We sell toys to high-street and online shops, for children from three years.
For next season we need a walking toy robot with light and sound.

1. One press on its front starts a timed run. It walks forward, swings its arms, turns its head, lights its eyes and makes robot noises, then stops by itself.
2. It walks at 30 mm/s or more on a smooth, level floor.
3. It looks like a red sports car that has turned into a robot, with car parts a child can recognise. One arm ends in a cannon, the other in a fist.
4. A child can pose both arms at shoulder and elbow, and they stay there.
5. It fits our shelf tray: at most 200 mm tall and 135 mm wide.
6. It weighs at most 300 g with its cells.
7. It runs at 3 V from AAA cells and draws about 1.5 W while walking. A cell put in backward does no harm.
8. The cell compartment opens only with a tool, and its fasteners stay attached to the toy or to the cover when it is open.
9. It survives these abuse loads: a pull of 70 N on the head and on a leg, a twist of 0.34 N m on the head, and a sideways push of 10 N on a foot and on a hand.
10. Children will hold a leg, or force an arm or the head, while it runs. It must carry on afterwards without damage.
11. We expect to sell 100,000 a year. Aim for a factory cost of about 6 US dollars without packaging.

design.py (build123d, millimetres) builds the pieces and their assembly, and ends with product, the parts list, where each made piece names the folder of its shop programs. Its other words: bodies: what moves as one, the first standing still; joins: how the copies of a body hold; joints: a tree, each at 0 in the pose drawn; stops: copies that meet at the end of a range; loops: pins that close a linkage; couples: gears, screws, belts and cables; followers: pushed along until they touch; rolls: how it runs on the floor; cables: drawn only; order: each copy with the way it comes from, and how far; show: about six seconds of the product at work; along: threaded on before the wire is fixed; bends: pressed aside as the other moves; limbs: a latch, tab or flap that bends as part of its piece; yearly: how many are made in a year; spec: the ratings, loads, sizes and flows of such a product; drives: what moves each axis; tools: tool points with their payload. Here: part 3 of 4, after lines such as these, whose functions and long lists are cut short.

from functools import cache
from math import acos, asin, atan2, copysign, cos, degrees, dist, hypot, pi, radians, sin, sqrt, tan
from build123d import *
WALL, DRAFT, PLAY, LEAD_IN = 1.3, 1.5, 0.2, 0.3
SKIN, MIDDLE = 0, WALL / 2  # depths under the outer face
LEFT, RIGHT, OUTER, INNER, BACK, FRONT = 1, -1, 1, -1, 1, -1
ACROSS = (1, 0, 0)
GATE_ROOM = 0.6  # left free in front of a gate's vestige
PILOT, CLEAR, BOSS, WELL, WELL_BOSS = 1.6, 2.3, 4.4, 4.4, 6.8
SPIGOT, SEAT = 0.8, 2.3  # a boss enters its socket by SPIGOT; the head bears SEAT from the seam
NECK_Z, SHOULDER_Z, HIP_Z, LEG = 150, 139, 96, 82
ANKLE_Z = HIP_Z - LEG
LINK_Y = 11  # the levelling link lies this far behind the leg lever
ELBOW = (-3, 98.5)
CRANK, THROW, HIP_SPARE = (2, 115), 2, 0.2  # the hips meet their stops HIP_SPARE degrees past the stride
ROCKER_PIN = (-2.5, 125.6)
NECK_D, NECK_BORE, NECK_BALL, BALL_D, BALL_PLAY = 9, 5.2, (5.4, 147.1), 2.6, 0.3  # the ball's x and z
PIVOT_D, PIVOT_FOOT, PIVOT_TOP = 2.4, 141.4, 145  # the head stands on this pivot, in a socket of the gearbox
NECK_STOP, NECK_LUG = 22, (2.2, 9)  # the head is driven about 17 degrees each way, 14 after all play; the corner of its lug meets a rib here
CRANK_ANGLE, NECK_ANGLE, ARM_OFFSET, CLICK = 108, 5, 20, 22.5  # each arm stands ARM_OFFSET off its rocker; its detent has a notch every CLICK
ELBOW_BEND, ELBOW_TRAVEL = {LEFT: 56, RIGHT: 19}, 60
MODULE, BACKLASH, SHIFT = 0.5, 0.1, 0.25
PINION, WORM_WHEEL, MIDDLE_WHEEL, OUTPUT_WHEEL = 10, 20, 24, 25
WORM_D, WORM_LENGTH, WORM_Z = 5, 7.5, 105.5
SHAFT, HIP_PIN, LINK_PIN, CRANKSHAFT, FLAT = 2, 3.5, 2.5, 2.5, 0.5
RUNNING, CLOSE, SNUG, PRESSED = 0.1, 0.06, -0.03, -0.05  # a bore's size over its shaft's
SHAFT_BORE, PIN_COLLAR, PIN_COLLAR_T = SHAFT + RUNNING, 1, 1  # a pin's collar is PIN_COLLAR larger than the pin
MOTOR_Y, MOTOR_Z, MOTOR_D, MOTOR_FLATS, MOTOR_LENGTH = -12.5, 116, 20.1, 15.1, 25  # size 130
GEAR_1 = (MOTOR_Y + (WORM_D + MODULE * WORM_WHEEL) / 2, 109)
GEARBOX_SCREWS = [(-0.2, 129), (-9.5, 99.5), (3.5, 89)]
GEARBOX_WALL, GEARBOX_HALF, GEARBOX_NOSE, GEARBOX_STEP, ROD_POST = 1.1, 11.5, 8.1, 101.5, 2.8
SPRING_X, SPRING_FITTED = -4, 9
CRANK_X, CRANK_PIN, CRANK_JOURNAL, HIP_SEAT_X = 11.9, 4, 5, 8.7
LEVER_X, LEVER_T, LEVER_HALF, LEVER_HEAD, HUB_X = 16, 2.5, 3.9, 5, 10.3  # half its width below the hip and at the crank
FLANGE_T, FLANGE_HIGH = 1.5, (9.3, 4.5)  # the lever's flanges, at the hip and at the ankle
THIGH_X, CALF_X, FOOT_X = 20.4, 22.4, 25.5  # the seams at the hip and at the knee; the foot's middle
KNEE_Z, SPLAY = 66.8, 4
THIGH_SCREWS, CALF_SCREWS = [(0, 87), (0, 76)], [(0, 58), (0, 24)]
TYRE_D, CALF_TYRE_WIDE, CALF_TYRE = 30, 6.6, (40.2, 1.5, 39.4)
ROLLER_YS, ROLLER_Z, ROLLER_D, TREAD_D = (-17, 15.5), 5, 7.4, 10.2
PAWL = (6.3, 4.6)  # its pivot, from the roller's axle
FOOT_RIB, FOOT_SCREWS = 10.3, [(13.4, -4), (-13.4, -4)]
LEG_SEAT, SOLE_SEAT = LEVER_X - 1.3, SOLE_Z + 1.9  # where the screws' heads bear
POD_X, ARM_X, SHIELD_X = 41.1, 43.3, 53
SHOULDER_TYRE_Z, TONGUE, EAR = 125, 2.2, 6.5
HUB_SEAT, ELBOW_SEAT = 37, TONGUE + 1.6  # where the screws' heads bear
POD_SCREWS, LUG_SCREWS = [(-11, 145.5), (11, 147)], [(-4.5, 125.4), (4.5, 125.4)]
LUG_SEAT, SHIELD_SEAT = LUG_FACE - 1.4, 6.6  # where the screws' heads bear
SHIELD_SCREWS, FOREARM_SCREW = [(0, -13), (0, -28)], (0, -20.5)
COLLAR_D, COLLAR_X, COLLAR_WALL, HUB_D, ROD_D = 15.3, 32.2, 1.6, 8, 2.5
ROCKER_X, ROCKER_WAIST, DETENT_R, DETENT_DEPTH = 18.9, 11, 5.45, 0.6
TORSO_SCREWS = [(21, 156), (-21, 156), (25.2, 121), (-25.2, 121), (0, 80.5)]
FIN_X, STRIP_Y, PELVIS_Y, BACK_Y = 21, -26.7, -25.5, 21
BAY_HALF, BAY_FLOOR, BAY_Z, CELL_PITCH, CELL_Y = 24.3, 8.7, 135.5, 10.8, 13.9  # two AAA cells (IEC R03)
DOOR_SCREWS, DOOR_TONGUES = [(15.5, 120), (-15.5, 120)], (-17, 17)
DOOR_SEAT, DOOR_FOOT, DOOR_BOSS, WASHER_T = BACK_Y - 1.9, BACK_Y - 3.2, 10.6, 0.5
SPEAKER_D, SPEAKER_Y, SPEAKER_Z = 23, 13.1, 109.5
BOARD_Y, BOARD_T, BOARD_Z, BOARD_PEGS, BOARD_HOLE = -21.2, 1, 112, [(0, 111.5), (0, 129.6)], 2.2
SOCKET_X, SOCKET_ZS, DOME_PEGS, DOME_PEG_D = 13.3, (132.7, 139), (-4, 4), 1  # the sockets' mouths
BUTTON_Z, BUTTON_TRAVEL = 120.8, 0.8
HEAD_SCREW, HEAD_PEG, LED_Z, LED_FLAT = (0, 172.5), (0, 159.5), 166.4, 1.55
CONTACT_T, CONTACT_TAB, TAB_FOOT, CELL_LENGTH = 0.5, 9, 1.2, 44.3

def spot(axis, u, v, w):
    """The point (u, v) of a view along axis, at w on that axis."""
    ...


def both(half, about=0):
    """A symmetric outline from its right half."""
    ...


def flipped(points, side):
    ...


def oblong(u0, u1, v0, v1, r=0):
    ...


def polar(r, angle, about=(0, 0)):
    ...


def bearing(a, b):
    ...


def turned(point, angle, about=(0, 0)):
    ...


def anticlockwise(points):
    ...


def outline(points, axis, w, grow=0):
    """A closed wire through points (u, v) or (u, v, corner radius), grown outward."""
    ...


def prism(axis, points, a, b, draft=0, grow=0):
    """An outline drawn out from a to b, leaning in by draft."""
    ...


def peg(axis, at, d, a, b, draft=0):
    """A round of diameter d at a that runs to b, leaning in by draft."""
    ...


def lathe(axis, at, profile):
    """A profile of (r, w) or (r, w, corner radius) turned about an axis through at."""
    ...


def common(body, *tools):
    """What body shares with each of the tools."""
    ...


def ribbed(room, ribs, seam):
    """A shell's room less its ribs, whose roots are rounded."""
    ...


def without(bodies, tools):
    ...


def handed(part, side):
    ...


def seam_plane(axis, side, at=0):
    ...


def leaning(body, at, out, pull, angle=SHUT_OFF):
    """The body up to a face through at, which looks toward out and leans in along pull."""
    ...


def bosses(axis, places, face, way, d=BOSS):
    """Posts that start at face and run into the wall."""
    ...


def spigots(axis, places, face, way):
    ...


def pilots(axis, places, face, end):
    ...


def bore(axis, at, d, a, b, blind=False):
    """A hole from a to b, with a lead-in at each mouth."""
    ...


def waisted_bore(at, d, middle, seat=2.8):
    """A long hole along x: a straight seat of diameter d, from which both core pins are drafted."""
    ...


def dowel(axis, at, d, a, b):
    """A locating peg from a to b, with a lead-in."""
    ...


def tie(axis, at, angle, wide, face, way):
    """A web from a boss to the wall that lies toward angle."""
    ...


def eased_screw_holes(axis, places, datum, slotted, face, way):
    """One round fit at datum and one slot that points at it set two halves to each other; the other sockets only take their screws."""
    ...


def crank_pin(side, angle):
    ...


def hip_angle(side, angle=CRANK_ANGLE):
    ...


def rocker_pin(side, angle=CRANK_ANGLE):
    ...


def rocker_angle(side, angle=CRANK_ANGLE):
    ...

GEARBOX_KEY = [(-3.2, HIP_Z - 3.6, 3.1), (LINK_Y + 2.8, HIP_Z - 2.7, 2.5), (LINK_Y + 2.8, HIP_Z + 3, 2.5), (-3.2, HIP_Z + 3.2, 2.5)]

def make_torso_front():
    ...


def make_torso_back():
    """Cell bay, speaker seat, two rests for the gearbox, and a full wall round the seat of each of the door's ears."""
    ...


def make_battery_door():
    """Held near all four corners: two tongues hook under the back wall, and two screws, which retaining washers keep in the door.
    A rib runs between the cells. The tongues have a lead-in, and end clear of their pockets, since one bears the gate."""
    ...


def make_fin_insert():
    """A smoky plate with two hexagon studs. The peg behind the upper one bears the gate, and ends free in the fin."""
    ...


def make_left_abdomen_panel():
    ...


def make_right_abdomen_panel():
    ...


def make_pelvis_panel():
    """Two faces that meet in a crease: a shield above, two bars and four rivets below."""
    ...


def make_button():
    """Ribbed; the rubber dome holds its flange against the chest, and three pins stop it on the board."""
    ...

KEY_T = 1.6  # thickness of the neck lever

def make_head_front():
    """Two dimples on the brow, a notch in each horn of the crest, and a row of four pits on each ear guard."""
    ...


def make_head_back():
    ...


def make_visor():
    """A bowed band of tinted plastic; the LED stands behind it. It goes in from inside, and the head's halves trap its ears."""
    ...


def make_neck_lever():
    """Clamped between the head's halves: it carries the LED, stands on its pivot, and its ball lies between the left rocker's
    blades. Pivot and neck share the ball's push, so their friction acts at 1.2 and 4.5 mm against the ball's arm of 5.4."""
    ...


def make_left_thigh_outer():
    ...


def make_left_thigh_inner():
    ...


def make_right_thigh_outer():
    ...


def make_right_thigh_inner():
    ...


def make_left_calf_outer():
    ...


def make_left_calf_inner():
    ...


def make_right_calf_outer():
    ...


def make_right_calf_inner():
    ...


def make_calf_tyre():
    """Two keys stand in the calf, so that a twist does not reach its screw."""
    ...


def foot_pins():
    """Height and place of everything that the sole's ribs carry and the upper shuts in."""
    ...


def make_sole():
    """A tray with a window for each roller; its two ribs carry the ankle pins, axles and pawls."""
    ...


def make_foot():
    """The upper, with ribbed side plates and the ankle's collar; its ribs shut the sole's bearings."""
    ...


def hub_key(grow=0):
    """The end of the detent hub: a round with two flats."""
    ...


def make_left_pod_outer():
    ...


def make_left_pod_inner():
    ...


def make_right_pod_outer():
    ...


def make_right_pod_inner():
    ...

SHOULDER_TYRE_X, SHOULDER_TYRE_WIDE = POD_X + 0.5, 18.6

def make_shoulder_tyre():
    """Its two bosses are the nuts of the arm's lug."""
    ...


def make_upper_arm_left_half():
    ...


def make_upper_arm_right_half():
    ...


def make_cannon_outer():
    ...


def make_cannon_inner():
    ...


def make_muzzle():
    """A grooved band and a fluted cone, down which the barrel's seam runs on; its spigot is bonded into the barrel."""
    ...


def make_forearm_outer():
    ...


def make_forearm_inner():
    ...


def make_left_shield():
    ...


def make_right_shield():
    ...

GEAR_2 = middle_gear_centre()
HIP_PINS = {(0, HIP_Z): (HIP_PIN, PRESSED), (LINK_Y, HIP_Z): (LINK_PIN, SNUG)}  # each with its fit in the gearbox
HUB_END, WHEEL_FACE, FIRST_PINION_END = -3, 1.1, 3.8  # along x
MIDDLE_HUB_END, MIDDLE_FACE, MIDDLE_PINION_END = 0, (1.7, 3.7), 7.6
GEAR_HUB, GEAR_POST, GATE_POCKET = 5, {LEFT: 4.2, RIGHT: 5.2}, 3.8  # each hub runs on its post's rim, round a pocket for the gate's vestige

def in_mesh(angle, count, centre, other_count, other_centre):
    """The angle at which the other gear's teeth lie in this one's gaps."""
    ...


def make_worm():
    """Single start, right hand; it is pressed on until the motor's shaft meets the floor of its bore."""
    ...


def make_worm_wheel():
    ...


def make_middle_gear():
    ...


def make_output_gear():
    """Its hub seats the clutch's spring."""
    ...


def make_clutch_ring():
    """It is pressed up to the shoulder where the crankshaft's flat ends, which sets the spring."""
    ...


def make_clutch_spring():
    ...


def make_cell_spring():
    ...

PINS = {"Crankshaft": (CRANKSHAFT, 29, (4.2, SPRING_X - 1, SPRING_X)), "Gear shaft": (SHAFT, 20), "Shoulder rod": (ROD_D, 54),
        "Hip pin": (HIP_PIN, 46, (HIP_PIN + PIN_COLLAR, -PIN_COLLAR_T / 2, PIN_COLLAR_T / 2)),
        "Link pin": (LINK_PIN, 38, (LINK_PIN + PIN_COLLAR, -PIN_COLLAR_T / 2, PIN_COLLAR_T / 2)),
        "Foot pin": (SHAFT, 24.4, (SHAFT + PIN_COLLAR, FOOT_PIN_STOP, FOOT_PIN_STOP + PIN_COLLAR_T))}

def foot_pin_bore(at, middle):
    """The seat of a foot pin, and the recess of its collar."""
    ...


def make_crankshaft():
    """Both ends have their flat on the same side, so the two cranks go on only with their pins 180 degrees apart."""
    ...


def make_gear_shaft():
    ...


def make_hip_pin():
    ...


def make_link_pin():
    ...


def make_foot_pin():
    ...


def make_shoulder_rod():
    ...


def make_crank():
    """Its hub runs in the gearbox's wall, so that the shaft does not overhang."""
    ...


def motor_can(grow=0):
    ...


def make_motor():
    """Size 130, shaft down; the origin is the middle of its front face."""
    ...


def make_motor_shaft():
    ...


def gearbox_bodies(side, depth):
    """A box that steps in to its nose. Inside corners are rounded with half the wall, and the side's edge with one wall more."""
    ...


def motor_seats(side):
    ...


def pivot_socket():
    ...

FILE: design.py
def gearbox_half(side):
    """The robot's chassis: the motor's cradle, the shafts' bearings, the hip pins' seats, a post for the shoulder rod and the
    head's pivot, two pegs for the board, which lies on the wall in front of the motor, and a key for the torso."""
    inner, rod = GEARBOX_HALF - GEARBOX_WALL, (0, SHOULDER_Z)
    ends = (FIRST_PINION_END, MIDDLE_PINION_END) if side == LEFT else (HUB_END, MIDDLE_HUB_END)
    posts = [peg("x", at, GEAR_POST[side], x + side * PLAY, side * 13, -0.5) for at, x in zip((GEAR_1, GEAR_2), ends)]
    posts += bosses("x", GEARBOX_SCREWS, 0, side, BOSS if side == RIGHT else WELL_BOSS)
    cradle = [prism("x", oblong(BOARD_Y - 1, y, z, z + 1.1), -side * 2, side * 13, -0.55)
              for y, z in ((-7.8, MOTOR_Z - 1.25), (-2, 125.6 + 2.4 * (side == RIGHT)), (-2, 137))]
    posts += [boss for at, (d, _) in HIP_PINS.items() for boss in bosses("x", [at], 0, side, d + 2.4)]
    posts += [tie("x", at, angle, 4 if side == RIGHT else 6, 0, side)
              for at, angle in zip(GEARBOX_SCREWS + GEARBOX_SCREWS[:1], (90, 213, 270, 0))]
    rod_post = [(-4, SHOULDER_Z - 2.6), (2.6, SHOULDER_Z - 2.6, 2.4), (2.6, PIVOT_TOP), (-2.6, PIVOT_TOP), (-2.6, 142.8), (-4, 141.4)]
    flats = MOTOR_FLATS / 2 + 0.14
    with BuildPart() as part:
        add(gearbox_bodies(side, SKIN))
        add([prism("x", GEARBOX_KEY, side * (GEARBOX_NOSE - 0.8), side * (HUB_X - PLAY)), prism("x", rod_post, -side, side * ROD_POST, 1)])
        add([dowel("y", at, BOARD_HOLE - RUNNING, BOARD_Y + 0.5, BOARD_Y - BOARD_T - 1.5) for at in BOARD_PEGS])
        add(without([ribbed(*gearbox_bodies(side, GEARBOX_WALL), cradle, seam_plane("x", side))], posts), mode=Mode.SUBTRACT)
        split(bisect_by=seam_plane("x", side))
        add(Pos(0, MOTOR_Y, MOTOR_Z) * motor_can(0.05), mode=Mode.SUBTRACT)
        add(prism("x", oblong(MOTOR_Y - flats, MOTOR_Y + flats, MOTOR_Z + 1, MOTOR_Z + MOTOR_LENGTH - 1), -side, side * 6.6, 0.6),
            mode=Mode.SUBTRACT)
        add(motor_seats(side), mode=Mode.SUBTRACT)
        add([peg("x", at, SHAFT + 0.04, side * (inner - 0.2), 0, -0.55) for at in (GEAR_1, GEAR_2)]
            + [peg("x", CRANK, CRANK_JOURNAL + RUNNING, side * 13, side * (inner - 1))], mode=Mode.SUBTRACT)
        add([bore("x", rod, ROD_D + CLOSE, side * ROD_POST, -side, blind=True), pivot_socket()], mode=Mode.SUBTRACT)
        for at, (d, fit) in HIP_PINS.items():
            add([waisted_bore(at, d + fit, side * HIP_SEAT_X), peg("x", at, d + PIN_COLLAR + RUNNING, -side, side * PIN_COLLAR_T / 2)],
                mode=Mode.SUBTRACT)
        if side == RIGHT:
            add(spigots("x", GEARBOX_SCREWS, 0, RIGHT))
            add([peg("x", at, GATE_POCKET, x, x - PLAY - GATE_ROOM, 1) for at, x in zip((GEAR_1, GEAR_2), ends)]
                + pilots("x", GEARBOX_SCREWS, 1, -6.9), mode=Mode.SUBTRACT)
        else:  # the hip pin is the dowel between the halves
            add(eased_screw_holes("x", GEARBOX_SCREWS, (0, HIP_Z), GEARBOX_SCREWS[0], 0, LEFT), mode=Mode.SUBTRACT)
    return part.part


def make_gearbox_left():
    return gearbox_half(LEFT)


def make_gearbox_right():
    return gearbox_half(RIGHT)


def ankle_hub():
    return [peg("x", (0, ANKLE_Z), 5.2, LEVER_X + 1, FOOT_X + way * (FOOT_RIB - PLAY), 0.55) for way in (INNER, OUTER)]


def leg_bores(hip_bore):
    return [waisted_bore((0, HIP_Z), hip_bore, LEVER_X + LEVER_T / 2), *foot_pin_bore((0, ANKLE_Z), FOOT_X)]


@cache
def leg_lever():
    """A channel from hip to ankle that deepens with the moment of a sideways pull on the foot.
    Its slot takes the crank's pin, and its own pin works the shoulder's rocker."""
    hip, outer, (deep, shallow) = (0, HIP_Z), LEVER_X + LEVER_T, FLANGE_HIGH
    slant = lambda points: [turned(p, bearing(hip, CRANK) - 90, hip) for p in points]
    (y, z), reach, half, slot_half = ROCKER_PIN, dist(hip, CRANK), LEVER_HALF + 0.1, (CRANK_PIN + RUNNING) / 2 + 0.02
    blade = [(-half, ANKLE_Z - 3, 2.9), (half, ANKLE_Z - 3, 2.9), (half, HIP_Z - 10, 8), (6.5, HIP_Z, 8),
             *slant([(LEVER_HEAD, HIP_Z + 14, 8), (LEVER_HEAD, HIP_Z + 24, 3)]), (y + 1.9, z + 2.6, 2), (y - 2.6, z + 2.6, 2),
             *slant([(-LEVER_HEAD, HIP_Z + 23, 5), (-LEVER_HEAD, HIP_Z + 14, 8)]), (-6.2, HIP_Z, 8), (-half, HIP_Z - 10, 8)]
    slot = slant(oblong(-slot_half, slot_half, HIP_Z + reach - THROW - slot_half - 0.3, HIP_Z + reach + THROW + slot_half + 0.3, 2))
    screws = THIGH_SCREWS + CALF_SCREWS
    depth = [(outer - 1, ANKLE_Z), (outer + shallow, ANKLE_Z + 0.2), (outer + shallow, ANKLE_Z + 22), (outer + deep, HIP_Z - 8),
             (outer + deep - 2.4, HIP_Z), (outer - 1, HIP_Z + 0.2)]
    flanges = common(prism("y", depth, -5, 5), *(prism("x", flipped(oblong(LEVER_HALF - FLANGE_T, LEVER_HALF, 0, 100), way), outer - 0.5,
                                                      outer + deep + 1, 0.55) for way in (FRONT, BACK)))
    with BuildPart() as part:
        extrude(Face(outline(blade, "x", LEVER_X)), LEVER_T, dir=ACROSS)
        add([peg("x", hip, 6.8, LEVER_X + 1, end, 0.6) for end in (HUB_X, outer + deep - 2.6)] + ankle_hub()
            + [peg("x", ROCKER_PIN, 2.7, outer - 1, ROCKER_X + 2.3, 0.6)])
        add(flanges)
        add([prism("x", slot, LEVER_X - 1, outer + 1), *leg_bores(HIP_PIN + RUNNING)], mode=Mode.SUBTRACT)
        add([peg("x", at, CLEAR, LEVER_X - 1, outer) for at in screws] + [peg("x", at, BOSS, outer - 1, outer + 1) for at in screws],
            mode=Mode.SUBTRACT)
    return part.part


def make_left_leg_lever():
    return leg_lever()


def make_right_leg_lever():
    return handed(leg_lever(), RIGHT)


def make_levelling_link():
    """With the leg lever it makes a parallelogram, which keeps the sole level and the body upright within a degree."""
    hip = (0, HIP_Z)
    bar_outline = both([(2.8, ANKLE_Z - 2.8, 2.7), (2.8, ANKLE_Z + 2.5, 3), (1.3, ANKLE_Z + 6, 3), (1.3, HIP_Z - 6, 3),
                        (2.6, HIP_Z - 2.5, 3), (2.6, HIP_Z + 2.6, 2.5)])
    with BuildPart() as part:
        extrude(Face(outline(bar_outline, "x", LEVER_X)), LEVER_T, dir=ACROSS)
        add([peg("x", hip, 4.8, LEVER_X + 1, end, 0.6) for end in (HUB_X, PINS["Link pin"][1] / 2)] + ankle_hub())
        add(leg_bores(LINK_PIN + CLOSE), mode=Mode.SUBTRACT)
    return part.part


def rocker(side):
    """Fork, detent cup and sleeve; the left one also has two blades that turn the head by its ball, and spring aside if it is forced."""
    reach, face = hypot(ROCKER_PIN[0], ROCKER_PIN[1] - SHOULDER_Z), ROCKER_X + 2
    fork = [(0, 4), (0, -4), (reach - 3, -3.1), (reach + 2.4, -3.1, 0.8), (reach + 2.4, -1.4, 0.5), (reach - 2.6, -1.4, 1.3),
            (reach - 2.6, 1.4, 1.3), (reach + 2.4, 1.4, 0.5),
            (reach + 2.4, 3.1, 0.8), (reach - 3, 3.1)]
    notches = [polar(DETENT_R - DETENT_DEPTH * (k % 2), side * ARM_OFFSET + k * CLICK / 2) for k in range(round(720 / CLICK))]
    ball_x, r = NECK_BALL[0], NECK_BALL[1] - SHOULDER_Z
    gap = (BALL_D + BALL_PLAY) / 2 - (ROCKER_X - ball_x) * tan(radians(0.55))
    blades = [flipped(oblong(gap, gap + 1.5, r - 1.4, r + 1), way) for way in (FRONT, BACK)]
    root = both([(3.6, 5), (gap + 1.8, r + 1.2)])
    with BuildPart() as part:
        add([prism("x", [turned(p, bearing((0, SHOULDER_Z), ROCKER_PIN)) for p in fork], ROCKER_X, face),
             peg("x", (0, 0), 13.8, ROCKER_X, face + 2.1)])
        add(peg("x", (0, 0), 5.1, face, ROD_POST + PLAY, 0.55))
        if side == LEFT:
            add([prism("x", root, ROCKER_X, face)] + [prism("x", blade, ROCKER_X, ball_x - 1.2, 0.55) for blade in blades])
        add([prism("x", notches, face, face + 4), waisted_bore((0, 0), ROD_D + RUNNING, ROCKER_WAIST)], mode=Mode.SUBTRACT)
    return handed(part.part, side)


def make_left_rocker():
    return rocker(LEFT)


def make_right_rocker():
    return rocker(RIGHT)


HUB_FLANGE, FINGER_TIP, NOSE_LONG = 28.8, ROCKER_X + 2.2, 1.4
FINGERS, FINGER_R, FINGER_T, FINGER_WIDE = (0, 90, 180, 270), 4.3, 1, 3.8


def round_hub(body):
    return [body.rotate(Axis.X, angle) for angle in FINGERS]


def tapered(body, grow=0):
    """A finger, or its window, narrows from the flange to the nose, since the mould shuts off along its sides."""
    for way in (1, -1):
        body = leaning(body, (HUB_FLANGE, 0, way * (FINGER_WIDE / 2 + grow)), (0, 0, way), (-1, 0, 0))
    return body


def nose_windows():
    x = FINGER_TIP + NOSE_LONG
    window = prism("x", oblong(FINGER_R, 8, -3, 3), x, HUB_FLANGE + 2.5, -0.6)
    return round_hub(tapered(leaning(window, (x, 5.9, 0), (0, 1, 0), (-1, 0, 0)), 0.02))


def make_detent_hub():
    """The arm's journal. Four springy fingers click in the rocker's cup at about 35 mN m; the level arm asks 7.5.
    There is no stop, so that a forced arm only clicks on."""
    nose = [(FINGER_R - 0.1, -0.94), (DETENT_R + 0.1, 0, 0.25), (FINGER_R - 0.1, 0.94)]
    with BuildPart() as part:
        add([peg("x", (0, 0), 11.8, HUB_FLANGE, COLLAR_X - COLLAR_WALL - 0.25),
             peg("x", (0, 0), HUB_D, HUB_FLANGE + 1, COLLAR_X + 0.15, 0.6), hub_key(),
             peg("x", (0, 0), 4.5, HUB_FLANGE + 1, FINGER_TIP, 0.55)])
        add(round_hub(tapered(prism("x", oblong(FINGER_R - FINGER_T, FINGER_R + 0.1, -3, 3), HUB_FLANGE + 0.5, FINGER_TIP, 0.6))))
        add(round_hub(prism("x", nose, FINGER_TIP, FINGER_TIP + NOSE_LONG)))
        add(nose_windows() + [peg("x", (0, 0), ROD_D + PLAY, 20, PINS["Shoulder rod"][1] / 2 + PLAY),
                              *pilots("x", [(0, 0)], 36, 28.3)], mode=Mode.SUBTRACT)
    return part.part


RATCHET_TEETH, RATCHET_R, RATCHET_WIDE = 12, (3.75, 4.5), 4
RATCHET = [polar(r, 72 + 360 * k / RATCHET_TEETH) for k in range(RATCHET_TEETH) for r in RATCHET_R]


def make_roller():
    """A ratchet between the seats of two treads."""
    with BuildPart() as part:
        add(prism("x", RATCHET, -RATCHET_WIDE / 2, RATCHET_WIDE / 2, 0.7))
        add([peg("x", (0, 0), ROLLER_D - 0.18, way, way * (FOOT_RIB - PLAY), 0.65) for way in (1, -1)])
        add(foot_pin_bore((0, 0), 0), mode=Mode.SUBTRACT)
    return part.part


TREAD_WIDE = 7.4


def make_tread():
    """A grooved ring, stretched 0.3 to 0.5 onto its roller."""
    with BuildPart() as part:
        with BuildSketch(Plane.YZ):
            Circle(TREAD_D / 2)
            Circle(ROLLER_D / 2 - 0.35, mode=Mode.SUBTRACT)
            with PolarLocations(TREAD_D / 2 + 0.15, 20, start_angle=9):
                Circle(0.4, mode=Mode.SUBTRACT)
        extrude(amount=TREAD_WIDE)
    return part.part


def make_pawl():
    """The weight over its finger lays it on the ratchet: the foot rolls forward and locks backward."""
    y, z = (0.2 * a + 0.8 * b - c for a, b, c in zip(RATCHET[-1], RATCHET[0], PAWL))
    weight = [(0, -1), (-1.6, -0.7), (-4, 0.7), (-6.6, 1.1, 0.4), (-6.6, 2.7, 0.4), (-3, 2.7, 2), (0, 1.2)]
    with BuildPart() as part:
        add(prism("x", [(y, z), (0, -1), (0, 1), (-3.6, 1.4), (y + 0.1, z + 1)], -1.5, 1.5))
        for way in (1, -1):
            add([peg("x", (0, 0), 3.1, 0, way * (FOOT_RIB - PLAY), 0.55), peg("x", (0, 0), SHAFT_BORE - PLAY, way * 9, way * (FOOT_RIB + 1.7))])
            add(prism("x", weight, 0, way * 7, 0.7))
    return part.part


# ---------------------------------------------------------------- electrics and bought parts
BOARD = both([(7.6, -10.4, 1), (7.6, 17.2, 1), (14.2, 17.2, 0.6), (14.2, 30, 0.6)])
# Side-entry sockets: pitch, length, width beyond the outer pins, height, how far the plug stands out, and its wire (28 and 32 AWG)
SH, SUR = (1, 4.25, 3, 2.9, 2, 0.8), (0.8, 2.7, 3, 1.75, 1.2, 0.4)  # JST SH and JST SUR

# No two leads have the same series and number of ways, so none fits another's socket; a three-way plug leaves its middle way empty
CONNECTORS = CELL_LEAD, MOTOR_LEAD, SPEAKER_LEAD, LED_LEAD = (SH, 3), (SH, 2), (SUR, 3), (SUR, 2)


def make_board():
    with BuildPart() as part:
        extrude(Face(outline(BOARD, "z", 0)), BOARD_T)
        with Locations([(x, z - BOARD_Z, BOARD_T) for x, z in BOARD_PEGS]):
            Hole(BOARD_HOLE / 2)
        with Locations([(x, BUTTON_Z - BOARD_Z, BOARD_T) for x in DOME_PEGS]):
            Hole(DOME_PEG_D / 2)
    return part.part


def plug_half(series, ways):
    pitch, _, beyond, *_ = series
    return ((ways - 1) * pitch + beyond) / 2 - 0.5


def plug_nose(series, ways, grow=0):
    """Its key lets it in one way up only."""
    (_, long, _, high, *_), half, wall = series, plug_half(series, ways), series[3] / 6
    return prism("x", both([(half, wall), (half, high - 2 * wall), (0.6, high - 2 * wall), (0.6, high - wall)]), 0, -0.7 * long, grow=grow)


def socket_body(series, ways):
    """The origin is under its mouth, which looks along +x."""
    pitch, long, beyond, high, *_ = series
    with BuildPart() as part:
        Box(long, (ways - 1) * pitch + beyond, high, align=(Align.MAX, Align.CENTER, Align.MIN))
        add(plug_nose(series, ways), mode=Mode.SUBTRACT)
    return part.part


def plug_body(series, ways):
    (*_, high, out, _), half = series, plug_half(series, ways)
    with BuildPart() as part:
        add([plug_nose(series, ways, 0.01), prism("x", oblong(-half, half, 0.1, high), 0, out)])
    return part.part


def make_three_way_socket():
    return socket_body(*CELL_LEAD)


def make_three_way_plug():
    return plug_body(*CELL_LEAD)


def make_socket():
    return socket_body(*MOTOR_LEAD)


def make_plug():
    return plug_body(*MOTOR_LEAD)


def make_small_three_way_socket():
    return socket_body(*SPEAKER_LEAD)


def make_small_three_way_plug():
    return plug_body(*SPEAKER_LEAD)


def make_small_socket():
    return socket_body(*LED_LEAD)


def make_small_plug():
    return plug_body(*LED_LEAD)


def contact_outline(bridge, tab_long):
    """Flat, x up the bay from its middle and y out from its floor."""
    tab = [(CONTACT_TAB - 1, 0), (CONTACT_TAB - 1, -tab_long), (CONTACT_TAB + 1, -tab_long), (CONTACT_TAB + 1, 9.6, 1)]
    return both(tab) if bridge else [(1.4, 0, 0.4), *tab, (1.4, 9.6, 1)]


def contact(bridge):
    """Its tabs pass through the bay's floor and are folded over behind it; the wires are soldered to them."""
    fold = [(-WALL, 0), (-WALL, CONTACT_T + TAB_FOOT), (-WALL - CONTACT_T, CONTACT_T + TAB_FOOT), (-WALL - CONTACT_T, 0, 0.45)]
    with BuildPart() as part:
        extrude(Face(outline(contact_outline(bridge, WALL), "z", 0)), CONTACT_T)
        for x in (CONTACT_TAB, -CONTACT_TAB)[:1 + bridge]:
            extrude(Face(outline(fold, "x", x - 1)), 2, dir=ACROSS)
    return part.part


def make_cell_contact():
    return contact(False)


def make_bridge_contact():
    return contact(True)


def turned_part(profile):
    with BuildPart() as part:
        with BuildSketch(Plane.XZ):
            Polygon(*(p[:2] for p in anticlockwise(profile)), align=None)
        revolve(axis=Axis.Z)
    return part.part


def make_cell():
    return turned_part([(0, 0), (4.75, 0), (5.15, 0.5), (5.15, 42.6), (4.75, 43.1), (1.85, 43.1), (1.85, CELL_LENGTH),
                        (0, CELL_LENGTH)])


def make_speaker():
    return turned_part([(0, 0), (6, 0), (6, 1.5), (SPEAKER_D / 2, 1.5), (SPEAKER_D / 2, 3.5), (10, 3.5), (4, 2.4), (0, 3)])


def make_rubber_dome():
    """Two pegs hold it on the board."""
    with BuildPart() as part:
        add(turned_part([(2.7, 0), (3.4, 0), (3.4, 0.7), (3, 0.7), (1.9, 2), (1.9, 4.2), (0, 4.2), (0, 0.7), (1.5, 0.7), (1.5, 1.8),
                         (2.7, 0.5)]))
        add([shape for x in DOME_PEGS for shape in (peg("z", (x, 0), 2, 0, 0.6), peg("z", (x, 0), DOME_PEG_D, 0, 0.1 - BOARD_T))])
    return part.part


def make_led():
    with BuildPart() as part:
        add(lathe("z", (0, 0), [(0, 0), (1.9, 0), (1.9, 1), (1.5, 1), (1.5, 5.16, 1.45), (0, 5.16)]))
        add([prism("z", oblong(x - 0.25, x + 0.25, -0.25, 0.25), 0, -4) for x in (-1.25, 1.25)])
        add(prism("z", oblong(LED_FLAT, 3, -2, 2), -1, 2), mode=Mode.SUBTRACT)  # the flat on the cathode's side
    return part.part


def tapping_screw(length):
    with BuildPart() as part:
        add(lathe("z", (0, 0), [(0, -length), (0.2, -length), (1, 1.6 - length), (1, 0), (1.9, 0), (1.9, 0.9), (1.3, 1.66), (0, 1.66)]))
        add([prism("z", oblong(-a, a, -b, b), 2, 0.8, 8) for a, b in ((1.05, 0.3), (0.3, 1.05))], mode=Mode.SUBTRACT)
    return part.part


def make_screw():
    return tapping_screw(6)


def make_long_screw():
    return tapping_screw(8)


def make_retaining_washer():
    """Its bore is drawn as the screw's thread stretches it."""
    return turned_part(oblong(1, 2.5, 0, WASHER_T))


def make_tyre_screw():
    return tapping_screw(14)


# ---------------------------------------------------------------- places
SIDES, NAME = (LEFT, RIGHT), {LEFT: "left", RIGHT: "right"}
ALONG_X, ABOUT_TURN = Rot(0, 90, 0), {LEFT: Location(), RIGHT: Rot(0, 0, 180)}


def on_axle(centre, angle=0):
    return Pos(0, *centre) * Rot(angle, 0, 0)


def swung(centre, angle):
    return on_axle(centre, angle) * on_axle(centre).inverse()


def screwed(axis, at, seat, way):
    """A screw whose head bears at seat and looks toward way."""
    return Location(Plane(spot(axis, *at, seat), z_dir=spot(axis, 0, 0, way)))


def point(place, *xyz):
    return [round(v, 3) for v in (place * Pos(*xyz)).position]


ARM_ANGLE = {s: rocker_angle(s) + s * ARM_OFFSET for s in SIDES}
ANKLE = {s: turned((0, ANKLE_Z), hip_angle(s), (0, HIP_Z)) for s in SIDES}
LEG_AT = {s: swung((0, HIP_Z), hip_angle(s)) for s in SIDES}
FOOT_AT = {s: Pos(s * FOOT_X, ANKLE[s][0], ANKLE[s][1] - ANKLE_Z) for s in SIDES}
ARM_AT = {s: swung((0, SHOULDER_Z), ARM_ANGLE[s]) for s in SIDES}
HUB_AT = {s: on_axle((0, SHOULDER_Z), ARM_ANGLE[s]) * ABOUT_TURN[s] for s in SIDES}
FOREARM_AT = {s: ARM_AT[s] * Pos(s * ARM_X, 0, 0) * on_axle(ELBOW, -ELBOW_BEND[s]) for s in SIDES}
ROLLER_AT = [FOOT_AT[s] * Pos(0, y, ROLLER_Z) for s in SIDES for y in ROLLER_YS]
HEAD_AT, CRANK_AT = Rot(0, 0, NECK_ANGLE), on_axle(CRANK, CRANK_ANGLE)
GEAR_2_ANGLE = in_mesh(CRANK_ANGLE, OUTPUT_WHEEL, CRANK, PINION, GEAR_2)
GEAR_1_ANGLE = in_mesh(GEAR_2_ANGLE, MIDDLE_WHEEL, GEAR_2, PINION, GEAR_1)
WORM_ANGLE = 90 - 360 * (GEAR_1[1] - WORM_Z) / (pi * MODULE) + WORM_WHEEL * GEAR_1_ANGLE
BOARD_AT = Pos(0, BOARD_Y, BOARD_Z) * Rot(90, 0, 0)
SOCKET_AT = [BOARD_AT * Pos(s * SOCKET_X, z - BOARD_Z, BOARD_T) * ABOUT_TURN[s] for s in SIDES for z in SOCKET_ZS]  # cells, motor, speaker, LED
CELL_END = BAY_HALF - CONTACT_T


def contact_at(x, way):
    return Location(Plane((x, BAY_FLOOR, BAY_Z), (0, 0, way), (-way, 0, 0)))


def calf_tyre_at(s):
    return LEG_AT[s] * Pos(s * CALF_TYRE[0], *CALF_TYRE[1:]) * Rot(0, -s * SPLAY, 0) * ABOUT_TURN[s]


if __name__ == "__main__":
    screw, long_screw, tyre_screw, washer = make_screw(), make_long_screw(), make_tyre_screw(), make_retaining_washer()
    fin_insert, cell, cell_spring = make_fin_insert(), make_cell(), make_cell_spring()
    cell_contact, gear_shaft = make_cell_contact(), make_gear_shaft()
    crank, link, foot_pin, sole = make_crank(), make_levelling_link(), make_foot_pin(), make_sole()
    foot, roller, tread, pawl = make_foot(), make_roller(), make_tread(), make_pawl()
    calf_tyre, shoulder_tyre = make_calf_tyre(), make_shoulder_tyre()
    hub, arm_left, arm_right = make_detent_hub(), make_upper_arm_left_half(), make_upper_arm_right_half()
    assembly = Compound(children=[
        Location() * make_torso_front(),  # Torso front-1
        Location() * make_torso_back(),  # Torso back-1
        Location() * make_battery_door(),  # Battery door-1
        *[Pos(s * FIN_X, 0, 0) * fin_insert for s in SIDES],  # Fin insert
        Location() * make_left_abdomen_panel(),  # Left abdomen panel-1
        Location() * make_right_abdomen_panel(),  # Right abdomen panel-1
        Location() * make_pelvis_panel(),  # Pelvis panel-1
        Location() * make_button(),  # Button-1
        HEAD_AT * make_head_front(),  # Head front-1
        HEAD_AT * make_head_back(),  # Head back-1
        HEAD_AT * make_visor(),  # Visor-1
        HEAD_AT * make_neck_lever(),  # Neck lever-1
        HEAD_AT * Pos(0, KEY_T / 2 + 1, LED_Z) * Rot(90, 0, 0) * make_led(),  # LED-1
        BOARD_AT * make_board(),  # Board-1
        BOARD_AT * Pos(0, BUTTON_Z - BOARD_Z, BOARD_T) * make_rubber_dome(),  # Rubber dome-1
        SOCKET_AT[0] * make_three_way_socket(),  # Three-way socket-1
        SOCKET_AT[0] * make_three_way_plug(),  # Three-way plug-1
        SOCKET_AT[1] * make_socket(),  # Socket-1
        SOCKET_AT[1] * make_plug(),  # Plug-1
        SOCKET_AT[2] * make_small_three_way_socket(),  # Small three-way socket-1
        SOCKET_AT[2] * make_small_three_way_plug(),  # Small three-way plug-1
        SOCKET_AT[3] * make_small_socket(),  # Small socket-1
        SOCKET_AT[3] * make_small_plug(),  # Small plug-1
        Pos(0, SPEAKER_Y, SPEAKER_Z) * Rot(-90, 0, 0) * make_speaker(),  # Speaker-1
        *[Pos(way * (CELL_END - CELL_LENGTH), CELL_Y, BAY_Z - way * CELL_PITCH / 2) * Rot(0, way * 90, 0) * cell for way in (1, -1)],  # Cell
        *[Pos(-way * CELL_END, CELL_Y, BAY_Z - way * CELL_PITCH / 2) * Rot(0, way * 90, 0) * cell_spring for way in (1, -1)],  # Cell spring
        *[contact_at(x, way) * cell_contact for x, way in ((CELL_END, -1), (BAY_HALF, 1))],  # Cell contact
        contact_at(-CELL_END, 1) * make_bridge_contact(),  # Bridge contact-1
        Location() * make_gearbox_left(),  # Gearbox left-1
        Location() * make_gearbox_right(),  # Gearbox right-1
        Pos(0, MOTOR_Y, MOTOR_Z) * make_motor(),  # Motor-1
        Pos(0, MOTOR_Y, MOTOR_Z) * make_motor_shaft(),  # Motor shaft-1
        Pos(0, MOTOR_Y, WORM_Z) * Rot(0, 0, WORM_ANGLE) * make_worm(),  # Worm-1
        on_axle(GEAR_1, GEAR_1_ANGLE) * make_worm_wheel(),  # Worm wheel-1
        on_axle(GEAR_2, GEAR_2_ANGLE) * make_middle_gear(),  # Middle gear-1
        *[on_axle(at) * ALONG_X * gear_shaft for at in (GEAR_1, GEAR_2)],  # Gear shaft
        CRANK_AT * make_output_gear(),  # Output gear-1
        CRANK_AT * make_clutch_ring(),  # Clutch ring-1
        Pos(SPRING_X, *CRANK) * ALONG_X * make_clutch_spring(),  # Clutch spring-1
        CRANK_AT * ALONG_X * make_crankshaft(),  # Crankshaft-1
        *[CRANK_AT * ABOUT_TURN[s] * crank for s in SIDES],  # Crank
        on_axle((0, HIP_Z)) * ALONG_X * make_hip_pin(),  # Hip pin-1
        on_axle((LINK_Y, HIP_Z)) * ALONG_X * make_link_pin(),  # Link pin-1
        LEG_AT[LEFT] * make_left_leg_lever(),  # Left leg lever-1
        LEG_AT[RIGHT] * make_right_leg_lever(),  # Right leg lever-1
        *[Pos(0, LINK_Y, 0) * LEG_AT[s] * ABOUT_TURN[s] * link for s in SIDES],  # Levelling link
        LEG_AT[LEFT] * make_left_thigh_outer(),  # Left thigh outer-1
        LEG_AT[LEFT] * make_left_thigh_inner(),  # Left thigh inner-1
        LEG_AT[RIGHT] * make_right_thigh_outer(),  # Right thigh outer-1
        LEG_AT[RIGHT] * make_right_thigh_inner(),  # Right thigh inner-1
        LEG_AT[LEFT] * make_left_calf_outer(),  # Left calf outer-1
        LEG_AT[LEFT] * make_left_calf_inner(),  # Left calf inner-1
        LEG_AT[RIGHT] * make_right_calf_outer(),  # Right calf outer-1
        LEG_AT[RIGHT] * make_right_calf_inner(),  # Right calf inner-1
        *[calf_tyre_at(s) * calf_tyre for s in SIDES],  # Calf tyre
        *[FOOT_AT[s] * foot for s in SIDES],  # Foot
        *[FOOT_AT[s] * sole for s in SIDES],  # Sole
        *[FOOT_AT[s] * Pos(0, *at) * ABOUT_TURN[s if at[1] == ANKLE_Z else LEFT] * ALONG_X * foot_pin for s in SIDES for at in foot_pins()[:4]],  # Foot pin
        *[place * roller for place in ROLLER_AT],  # Roller
        *[place * ABOUT_TURN[s] * Pos(RATCHET_WIDE / 2, 0, 0) * tread for place in ROLLER_AT for s in SIDES],  # Tread
        *[place * Pos(0, *PAWL) * pawl for place in ROLLER_AT],  # Pawl
        on_axle((0, SHOULDER_Z)) * ALONG_X * make_shoulder_rod(),  # Shoulder rod-1
        on_axle((0, SHOULDER_Z), rocker_angle(LEFT)) * make_left_rocker(),  # Left rocker-1
        on_axle((0, SHOULDER_Z), rocker_angle(RIGHT)) * make_right_rocker(),  # Right rocker-1
        *[HUB_AT[s] * hub for s in SIDES],  # Detent hub
        ARM_AT[LEFT] * make_left_pod_outer(),  # Left pod outer-1
        ARM_AT[LEFT] * make_left_pod_inner(),  # Left pod inner-1
        ARM_AT[RIGHT] * make_right_pod_outer(),  # Right pod outer-1
        ARM_AT[RIGHT] * make_right_pod_inner(),  # Right pod inner-1
        *[ARM_AT[s] * Pos(s * SHOULDER_TYRE_X, 0, SHOULDER_TYRE_Z) * ABOUT_TURN[s] * shoulder_tyre for s in SIDES],  # Shoulder tyre
        *[ARM_AT[s] * Pos(s * ARM_X, 0, 0) * arm_left for s in SIDES],  # Upper arm left half
        *[ARM_AT[s] * Pos(s * ARM_X, 0, 0) * arm_right for s in SIDES],  # Upper arm right half
        FOREARM_AT[LEFT] * make_forearm_outer(),  # Forearm outer-1
        FOREARM_AT[LEFT] * make_forearm_inner(),  # Forearm inner-1
        FOREARM_AT[LEFT] * make_left_shield(),  # Left shield-1
        FOREARM_AT[RIGHT] * make_cannon_outer(),  # Cannon outer-1
        FOREARM_AT[RIGHT] * make_cannon_inner(),  # Cannon inner-1
        FOREARM_AT[RIGHT] * make_muzzle(),  # Muzzle-1
        FOREARM_AT[RIGHT] * make_right_shield(),  # Right shield-1
        *[screwed("y", at, SEAT, BACK) * screw for at in TORSO_SCREWS],  # Torso screw
        *[screwed("y", at, DOOR_SEAT, BACK) * long_screw for at in DOOR_SCREWS],  # Door screw
        *[screwed("y", at, DOOR_FOOT, FRONT) * washer for at in DOOR_SCREWS],  # Retaining washer
        HEAD_AT * screwed("y", HEAD_SCREW, SEAT, BACK) * long_screw,  # Head screw-1
        *[screwed("x", at, SEAT, LEFT) * long_screw for at in GEARBOX_SCREWS],  # Gearbox screw
        *[LEG_AT[s] * screwed("x", at, s * LEG_SEAT, -s) * long_screw for s in SIDES for at in THIGH_SCREWS + CALF_SCREWS],  # Leg screw
        *[calf_tyre_at(s) * screwed("x", (0, 0), -WALL, -1) * screw for s in SIDES],  # Calf tyre screw
        *[FOOT_AT[s] * screwed("z", at, SOLE_SEAT, -1) * screw for s in SIDES for at in FOOT_SCREWS],  # Sole screw
        *[ARM_AT[s] * screwed("x", (0, SHOULDER_Z), s * HUB_SEAT, s) * long_screw for s in SIDES],  # Hub screw
        *[ARM_AT[s] * screwed("x", at, s * (POD_X - SEAT), -s) * long_screw for s in SIDES for at in POD_SCREWS],  # Pod screw
        *[ARM_AT[s] * screwed("x", at, s * LUG_SEAT, -s) * tyre_screw for s in SIDES for at in LUG_SCREWS],  # Shoulder tyre screw
        *[FOREARM_AT[s] * screwed("x", at, -s * seat, -s) * long_screw for s in SIDES for at, seat in (((0, 0), ELBOW_SEAT), (FOREARM_SCREW, SEAT))],  # Forearm screw
        *[FOREARM_AT[s] * screwed("x", at, s * SHIELD_SEAT, -s) * long_screw for s in SIDES for at in SHIELD_SCREWS],  # Shield screw
    ])


# ---------------------------------------------------------------- product
RED, GREY, DARK, BLACK, WHITE = "#d40f0f plastic", "#8c8c8a plastic", "#5c514d plastic", "black plastic", "white plastic"
POM = "acetal (POM)"
MADE = [("ABS", RED, "Torso front, Torso back, Battery door, Head front, Head back, Left calf outer, Left calf inner, Right calf outer, Right calf inner, Left pod outer, Left pod inner, "
                     "Right pod outer, Right pod inner, Cannon outer, Cannon inner, Left shield, Right shield"),
        ("ABS", GREY, "Left thigh outer, Left thigh inner, Right thigh outer, Right thigh inner, Foot, Sole, Upper arm left half, Upper arm right half, Forearm outer, Forearm inner"),
        ("ABS", "#3f2a27 plastic", "Fin insert"), ("ABS", DARK, "Left abdomen panel, Right abdomen panel, Pelvis panel"),
        ("ABS", BLACK, "Calf tyre, Shoulder tyre, Gearbox left, Gearbox right"),
        ("ABS", "#a2a5aa plastic", "Button"), ("ABS", "#d2d2d6 plastic", "Muzzle"), ("TPE", "black rubber", "Tread"),
        ("PC", "#0b4a1c plastic", "Visor"),
        (POM, WHITE, "Worm, Middle gear, Clutch ring, Crank, Detent hub, Neck lever, Roller, Levelling link"),
        ("PA6", WHITE, "Worm wheel, Output gear, Left rocker, Right rocker, Pawl"), (POM, BLACK, "Left leg lever, Right leg lever"),
        ("bolt steel 23MnB4", "nickel", "Crankshaft, Hip pin"),
        ("cold-heading steel C10C", "nickel", "Gear shaft, Link pin, Foot pin, Shoulder rod"),
        ("steel DC01", "nickel", "Cell contact, Bridge contact"),
        ("spring steel", "steel", "Clutch spring"), ("spring steel", "nickel", "Cell spring"), ("FR4", "green", "Board")]
SCREWS = {6: "Torso screw, Calf tyre screw, Sole screw", 14: "Shoulder tyre screw",
          8: "Door screw, Head screw, Gearbox screw, Leg screw, Hub screw, Pod screw, Forearm screw, Shield screw"}
MOTOR = "brushed DC motor size 130, 3 V 1.2 W, 9000 rpm, with knurled shaft and suppression capacitor"
pieces = {name: {"folder": name.lower().replace(" ", "_"), "material": material, "finish": finish} for material, finish, names in MADE
          for name in names.split(", ")}
pieces |= {name: {"bought": f"TAPPING 2x{length}"} for length, names in SCREWS.items() for name in names.split(", ")}
pieces |= {"Motor": {"bought": MOTOR, "material": "steel", "finish": "zinc steel", "grams": 16},
           "Motor shaft": {"bought": MOTOR, "material": "steel", "finish": "steel", "grams": 0.8},
           "Retaining washer": {"bought": "nylon retaining washer for 2 mm screws, 5 x 0.5", "material": "PA6", "finish": WHITE,
                                "grams": 0.01},
           "Cell": {"bought": "CELL AAA"}, "LED": {"bought": "LED 3"},
           "Speaker": {"bought": "speaker 23 mm 8 ohm 0.25 W", "material": "ABS", "finish": BLACK, "grams": 2.5},
           "Rubber dome": {"bought": "silicone rubber dome switch 7 mm with carbon pill, 1.5 N", "material": "silicone",
                           "finish": "light grey rubber", "grams": 0.1}}
SOCKETS = {"Three-way socket": ("JST SH socket SM03B-SRSS-TB, 3 ways, 1 A", 0.08),
           "Socket": ("JST SH socket SM02B-SRSS-TB, 2 ways, 1 A", 0.06),
           "Small three-way socket": ("JST SUR socket SM03B-SURS-TF, 3 ways, 0.5 A", 0.03),
           "Small socket": ("JST SUR socket SM02B-SURS-TF, 2 ways, 0.5 A", 0.03)}
PLUGS = {"Three-way plug": ("JST SH keyed plug SHR-03V-S with crimp contacts, 1 A", 0.05),
         "Plug": ("JST SH keyed plug SHR-02V-S with crimp contacts, 1 A", 0.04),
         "Small three-way plug": ("JST SUR keyed plug 03SUR-32S, 0.5 A", 0.02), "Small plug": ("JST SUR keyed plug 02SUR-32S, 0.5 A", 0.02)}
pieces |= {name: {"bought": bought, "material": "PA6", "finish": WHITE, "grams": grams} for name, (bought, grams) in (SOCKETS | PLUGS).items()}
board_sockets, plugs = ([f"{name}-1" for name in names] for names in (SOCKETS, PLUGS))
for name in ("Cell contact", "Bridge contact"):
    pieces[name]["set"] = True
X, UP, DOWN = [1, 0, 0], [0, 0, 1], [0, 0, -1]


def copies(name, *numbers):
    return [f"{name}-{n}" for n in numbers]


def put(what, way=None, travel=30, **more):
    return {"put": [what] if isinstance(what, str) else what, **({"from": way, "travel": travel} if way else {}), **more}


def hinge(name, on, moves, at, span=None, axis=X, **more):
    return {"name": name, "type": "hinge", "on": on, "moves": moves, "at": at, "axis": axis,
            **({"range": span} if span else {}), **more}


def swing(angle, s):
    """How far the crank moves a joint each way from the pose, with a little to spare."""
    values = [angle(s, a) - angle(s) for a in range(0, 360, 5)]
    return [round(min(values) - HIP_SPARE, 1), round(max(values) + HIP_SPARE, 1)]


bodies = {"torso": [], "crank": ["Crankshaft-1", "Output gear-1", "Clutch ring-1", "Clutch spring-1", "Crank-1", "Crank-2"],
          "rotor": ["Motor shaft-1", "Worm-1"],
          "worm wheel": ["Worm wheel-1"], "middle gear": ["Middle gear-1"], "button": ["Button-1"],
          "head": ["Head front-1", "Head back-1", "Visor-1", "Neck lever-1", "LED-1", "Head screw-1"]}
NECK_RANGE = [-NECK_STOP - NECK_ANGLE, NECK_STOP - NECK_ANGLE]
joints = [hinge("crank", "torso", "crank", [0, *CRANK]), hinge("middle gear", "torso", "middle gear", [0, *GEAR_2]),
          hinge("worm wheel", "torso", "worm wheel", [0, *GEAR_1]),
          hinge("rotor", "torso", "rotor", [0, MOTOR_Y, MOTOR_Z], axis=UP),
          hinge("neck", "torso", "head", [0, 0, NECK_Z], NECK_RANGE, UP),
          {"name": "button", "type": "slide", "on": "torso", "moves": "button", "at": [0, STRIP_Y, BUTTON_Z], "axis": [0, 1, 0],
           "range": [0, BUTTON_TRAVEL]}]
joins = [["Worm-1", "Motor shaft-1", "press"], ["Clutch ring-1", "Crankshaft-1", "press"],
         ["Speaker-1", "Torso back-1", "glue"], ["Muzzle-1", "Cannon outer-1", "glue"], ["Muzzle-1", "Cannon inner-1", "glue"],
         ["Cell spring-1", "Bridge contact-1", "solder"], ["Cell spring-2", "Cell contact-2", "solder"]]
joins += [[panel, "Torso front-1", "glue"]
          for panel in ("Fin insert-1", "Fin insert-2", "Left abdomen panel-1", "Right abdomen panel-1", "Pelvis panel-1")]
joins += [[plate, "Torso back-1", "stake"] for plate in ("Cell contact-1", "Cell contact-2", "Bridge contact-1")]
joins += [[pin, half, "press"] for pin in ("Hip pin-1", "Link pin-1") for half in ("Gearbox left-1", "Gearbox right-1")]
joins += [join for socket, plug in zip(board_sockets, plugs) for join in ([socket, "Board-1", "solder"], [plug, socket, "press"])]
stops = [{"joint": "button", "at": 0, "between": ["Button-1", "Torso front-1"]},
         {"joint": "button", "at": BUTTON_TRAVEL, "between": ["Button-1", "Board-1"]}]
stops += [{"joint": "neck", "at": end, "between": ["Head front-1", "Torso front-1"]} for end in NECK_RANGE]
followers = [{"joint": "neck", "between": ["Neck lever-1", "Left rocker-1"], "pushed": True}]
# Hanging straight, the hands reach the calves; the stride then pushes the arm aside over its detent with 0.4 N, which asks 11 mN m of the crank.
ARM_RANGE = {LEFT: None, RIGHT: [-321.7, 11.2]}  # the left arm, bent, clicks all round; the longer right one ends on the calf each way
stops += [{"joint": "right arm pose", "at": end, "between": [piece, "Right calf outer-1"]}
          for end, piece in zip(ARM_RANGE[RIGHT], ("Muzzle-1", "Cannon inner-1"))]
loops, limbs, wheels, limb_groups = [], [], [], []
for n, s in enumerate(SIDES, 1):
    side, Side, out, inward = NAME[s], NAME[s].title(), [s, 0, 0], [-s, 0, 0]
    lever, fore = f"{Side} leg lever-1", "Forearm" if s == LEFT else "Cannon"
    pins, leg_screws = copies("Foot pin", *range(4 * n - 3, 4 * n + 1)), copies("Leg screw", *range(4 * n - 3, 4 * n + 1))
    sole_screws, pod_screws, lug_screws, fore_screws, shield_screws = (
        copies(f"{name} screw", 2 * n - 1, 2 * n) for name in ("Sole", "Pod", "Shoulder tyre", "Forearm", "Shield"))
    halves = [f"Upper arm left half-{n}", f"Upper arm right half-{n}"][::s]
    bodies[f"{side} leg"] = [lever, *(f"{Side} {shell} {half}-1" for shell in ("thigh", "calf") for half in ("outer", "inner")),
                             f"Calf tyre-{n}", f"Calf tyre screw-{n}", pins[0], *leg_screws]
    bodies[f"{side} link"] = [f"Levelling link-{n}", pins[1]]
    bodies[f"{side} foot"] = [f"Foot-{n}", f"Sole-{n}", *sole_screws]
    bodies[f"{side} rocker"] = [f"{Side} rocker-1"]
    bodies[f"{side} arm"] = [f"Detent hub-{n}", f"{Side} pod outer-1", f"{Side} pod inner-1", f"Shoulder tyre-{n}", f"Hub screw-{n}",
                             *lug_screws, *halves, *pod_screws]
    bodies[f"{side} forearm"] = [f"{fore} outer-1", f"{fore} inner-1", f"{Side} shield-1", *fore_screws, *shield_screws,
                                 *["Muzzle-1"] * (s == RIGHT)]
    stride, elbow_range = swing(hip_angle, s), [ELBOW_BEND[s] - ELBOW_TRAVEL, ELBOW_BEND[s]]
    joints += [hinge(f"{side} hip", "torso", f"{side} leg", [s * LEVER_X, 0, HIP_Z], stride),
               hinge(f"{side} link", "torso", f"{side} link", [s * LEVER_X, LINK_Y, HIP_Z], stride),
               hinge(f"{side} ankle", f"{side} leg", f"{side} foot", [s * FOOT_X, *ANKLE[s]], [-stride[1], -stride[0]]),
               hinge(f"{side} shoulder", "torso", f"{side} rocker", [s * ROCKER_X, 0, SHOULDER_Z], swing(rocker_angle, s)),
               hinge(f"{side} arm pose", f"{side} rocker", f"{side} arm", [s * COLLAR_X, 0, SHOULDER_Z], ARM_RANGE[s],
                     holds_by=[f"{side} upper detent", f"{Side} rocker-1"]),
               hinge(f"{side} elbow", f"{side} arm", f"{side} forearm", point(FOREARM_AT[s], 0, 0, 0), elbow_range,
                     holds_by=[f"{fore} inner-1", halves[1]], after={f"{side} arm pose": -2 * CLICK})]
    stops += [{"joint": f"{side} elbow", "at": end, "between": [f"{fore} outer-1", halves[0]]} for end in elbow_range]
    stops += [{"joint": f"{side} hip", "at": end, "between": [lever, shell]} for end, shell in zip(stride, ("Torso back-1", "Torso front-1"))]
    loops += [{"type": "slot", "between": [f"{side} leg", "crank"], "at": [s * (LEVER_X + 1), *crank_pin(s, CRANK_ANGLE)], "axis": X,
               "along": [0, *polar(1, bearing((0, HIP_Z), crank_pin(s, CRANK_ANGLE)))]},
              {"type": "slot", "between": [f"{side} rocker", f"{side} leg"], "at": [s * (ROCKER_X + 1), *rocker_pin(s)], "axis": X,
               "along": [0, *polar(1, bearing((0, SHOULDER_Z), rocker_pin(s)))]},
              {"between": [f"{side} link", f"{side} foot"], "at": point(FOOT_AT[s], 0, LINK_Y, ANKLE_Z), "axis": X}]
    joins += [[f"Crank-{n}", "Crankshaft-1", "press"], [pins[0], lever, "press"], [pins[1], f"Levelling link-{n}", "press"]]
    for angle, which in zip(FINGERS, ("back", "upper", "front", "lower") if s == LEFT else ("front", "upper", "back", "lower")):
        finger, (y0, z0), (y1, z1) = f"{side} {which} detent", turned((3, -2), angle), turned((5.8, 2), angle)
        box = [[FINGER_TIP - 0.5, min(y0, y1), min(z0, z1)], [HUB_FLANGE - 0.1, max(y0, y1), max(z0, z1)]]
        limbs.append({"name": finger, "of": f"Detent hub-{n}", "box": box,
                      "at": point(HUB_AT[s], HUB_FLANGE - 0.1, *polar(FINGER_R - FINGER_T / 2, angle)),
                      "axis": point(Rot(HUB_AT[s].orientation), 0, *polar(1, angle + 90)), "range": [0, 6]})
        followers.append({"joint": finger, "between": [finger, f"{Side} rocker-1"], "toward": -1})
    leg_steps = [put(f"Sole-{n}")]
    for k, end in enumerate(("toe", "heel")):
        m, wheel = 2 * n - 1 + k, f"{side} {end} roller"
        treads = copies("Tread", 2 * m - 1, 2 * m)
        bodies[wheel], bodies[f"{side} {end} pawl"] = [f"Roller-{m}", pins[2 + k], *treads], [f"Pawl-{m}"]
        joints += [hinge(wheel, f"{side} foot", wheel, point(ROLLER_AT[m - 1], 0, 0, 0)),
                   hinge(f"{side} {end} pawl", f"{side} foot", f"{side} {end} pawl", point(ROLLER_AT[m - 1], 0, *PAWL), [-14, 3])]
        followers.append({"joint": f"{side} {end} pawl", "between": [f"Pawl-{m}", f"Roller-{m}"], "toward": 1})
        joins += [[piece, f"Roller-{m}", "press"] for piece in (pins[2 + k], *treads)]
        wheels.append([wheel, treads[0]])
        limb_groups.append({"group": wheel,
                            "steps": [put(f"Roller-{m}"), put(pins[2 + k], X), put(treads[0], X, 14), put(treads[1], [-1, 0, 0], 14)]})
        leg_steps += [put(f"@{wheel}", UP, 20), put(f"Pawl-{m}", UP, 12)]
    limb_groups += [
        {"group": f"{side} lever", "steps": [put(lever), put(pins[0], out)]},
        {"group": f"{side} link", "steps": [put(f"Levelling link-{n}"), put(pins[1], out)]},
        {"group": f"{side} calf", "steps": [put(f"{Side} calf outer-1"),
                                            put(f"Calf tyre-{n}", point(Rot(calf_tyre_at(s).orientation), 1, 0, 0), 10),
                                            put(f"Calf tyre screw-{n}", point(Rot(calf_tyre_at(s).orientation), -1, 0, 0), 25)]},
        {"group": f"{side} leg", "steps": leg_steps + [
            put(f"@{side} link", UP, 3), put(f"@{side} lever", UP, 3),
            put(f"Foot-{n}", path=[[0, 0, 14], [-s * 7, 1 - 0.2 * ANKLE[s][0], 0], point(Rot(hip_angle(s), 0, 0), 0, 0, 115)]), put(sole_screws, DOWN, 12),
            put(f"{Side} thigh outer-1", out), put(f"{Side} thigh inner-1", inward), put(leg_screws[:2], inward, 15),
            put(f"@{side} calf", out, 40), put(f"{Side} calf inner-1", inward, 40), put(leg_screws[2:], inward, 18)]},
        {"group": f"{side} shield", "steps": [put(f"{fore} outer-1"), put(f"{Side} shield-1", out, 10), put(shield_screws, inward, 18)]},
        {"group": f"{side} forearm", "steps": [
            put(halves[0]), put(halves[1], inward, 12), put(f"@{side} shield", out, 20), put(f"{fore} inner-1", inward, 20),
            put(fore_screws, inward, 18), *[put("Muzzle-1", point(Rot(FOREARM_AT[s].orientation), 0, 0, -1), 10)] * (s == RIGHT)]},
        {"group": f"{side} arm", "steps": [
            put(f"{Side} pod inner-1"), put(f"Detent hub-{n}", inward, 8), put(f"Hub screw-{n}", out, 15),
            put(f"@{side} forearm", out), put(f"Shoulder tyre-{n}", out),
            put(lug_screws, inward, 22), put(f"{Side} pod outer-1", out), put(pod_screws, inward, 18)]}]

FRONTWARD, BACKWARD, MINUS_X, BEHIND_HEAD = [0, -1, 0], [0, 1, 0], [-1, 0, 0], point(HEAD_AT, 0, 1, 0)
order = limb_groups + [
    {"group": "motor", "steps": [put(["Motor-1", "Motor shaft-1"]), put("Worm-1", DOWN, 10)]},
    {"group": "crankshaft", "steps": [put("Crankshaft-1"), put("Clutch spring-1", X, 20), put("Output gear-1", X, 12),
                                      put("Clutch ring-1", X, 10)]},
    {"group": "neck lever", "steps": [put("Neck lever-1"), put("LED-1", BEHIND_HEAD, 8)]},
    {"group": "head", "steps": [put("Head front-1"), put("Visor-1", BEHIND_HEAD, 16), put("@neck lever", BEHIND_HEAD, 10),
                                put("Head back-1", BEHIND_HEAD, 15), put("Head screw-1", BEHIND_HEAD, 20)]},
    {"group": "front", "steps": [put("Torso front-1"), put(["Fin insert-1", "Fin insert-2", "Pelvis panel-1"], FRONTWARD, 10),
                                 put(["Left abdomen panel-1", "Right abdomen panel-1"], FRONTWARD, 15)]},
    {"group": "board", "steps": [put("Board-1"), put(board_sockets, FRONTWARD, 6), put("Rubber dome-1", FRONTWARD, 6)]},
    {"group": "bridge", "steps": [put("Bridge contact-1"), put("Cell spring-1", X, 5)]},
    {"group": "minus contact", "steps": [put("Cell contact-2"), put("Cell spring-2", MINUS_X, 5)]},
    {"group": "back", "steps": [put("Torso back-1"), put("Speaker-1", FRONTWARD, 25), put("@bridge", BACKWARD, 18),
                                put("@minus contact", BACKWARD, 18), put("Cell contact-1", BACKWARD, 18)]},
    # The gearbox carries legs, shoulder rod, arms and head, and stands on its feet.
    put("Gearbox right-1"), put(["Hip pin-1", "Link pin-1"], X, 25), put(copies("Gear shaft", 1, 2), X, 15), put("@motor", X, 15),
    put("Worm wheel-1", X, 18), put("Middle gear-1", X, 18), put("@crankshaft", X),
    put("Gearbox left-1", X, 25), put(copies("Gearbox screw", 1, 2, 3), X, 20), put("Crank-1", X, 8), put("Crank-2", MINUS_X, 8),
    put("@left leg", X, 20), put("@right leg", MINUS_X, 20),
    put("Shoulder rod-1", X, 35), put("Left rocker-1", X, 28), put("Right rocker-1", MINUS_X, 28),
    put("@left arm", X, 40), put("@right arm", MINUS_X, 40), put("@head", UP, 10),
    # It then lies in the back shell, and all four leads are plugged in from the open front; the front shell has no wire.
    put("@back", BACKWARD, 45), put("@board", FRONTWARD, 10), put(plugs[:2], X, 6), put(plugs[2:], MINUS_X, 6),
    put("Button-1", FRONTWARD, 8), put("@front", FRONTWARD, 45), put(copies("Torso screw", 1, 2, 3, 4, 5), BACKWARD, 28),
    put(copies("Cell", 1, 2), BACKWARD, 15), put(copies("Retaining washer", 1, 2), BACKWARD, 6),
    put("Battery door-1", path=[[0, 0.4, -1.8], [0, 12, 0]], turn={"at": [0, BACK_Y - WALL, 146.5], "axis": X, "angle": 14}),
    put(copies("Door screw", 1, 2), BACKWARD, 10)]

def lead(colour, plug, pin, *way):
    """A wire from a pin of its plug along a way; a point above the neck turns with the head."""
    socket, ((pitch, _, _, high, out, d), pins) = SOCKET_AT[plug - 1], CONNECTORS[plug - 1]
    start = point(socket, out, (pin - (pins + 1) / 2) * pitch, high / 2)
    way = [Vector(point(HEAD_AT, *p) if p[2] > NECK_Z else p) for p in (start, *way)]
    runs = [(b - a).normalized() for a, b in zip(way, way[1:])]
    ways = [socket.x_axis.direction, *((a + b).normalized() for a, b in zip(runs, runs[1:])), runs[-1]]
    return {"d": d, "finish": f"{colour} plastic",
            "through": [["head" if p.Z > NECK_Z else "torso", list(p), [round(v, 3) for v in d]] for p, d in zip(way, ways)]}
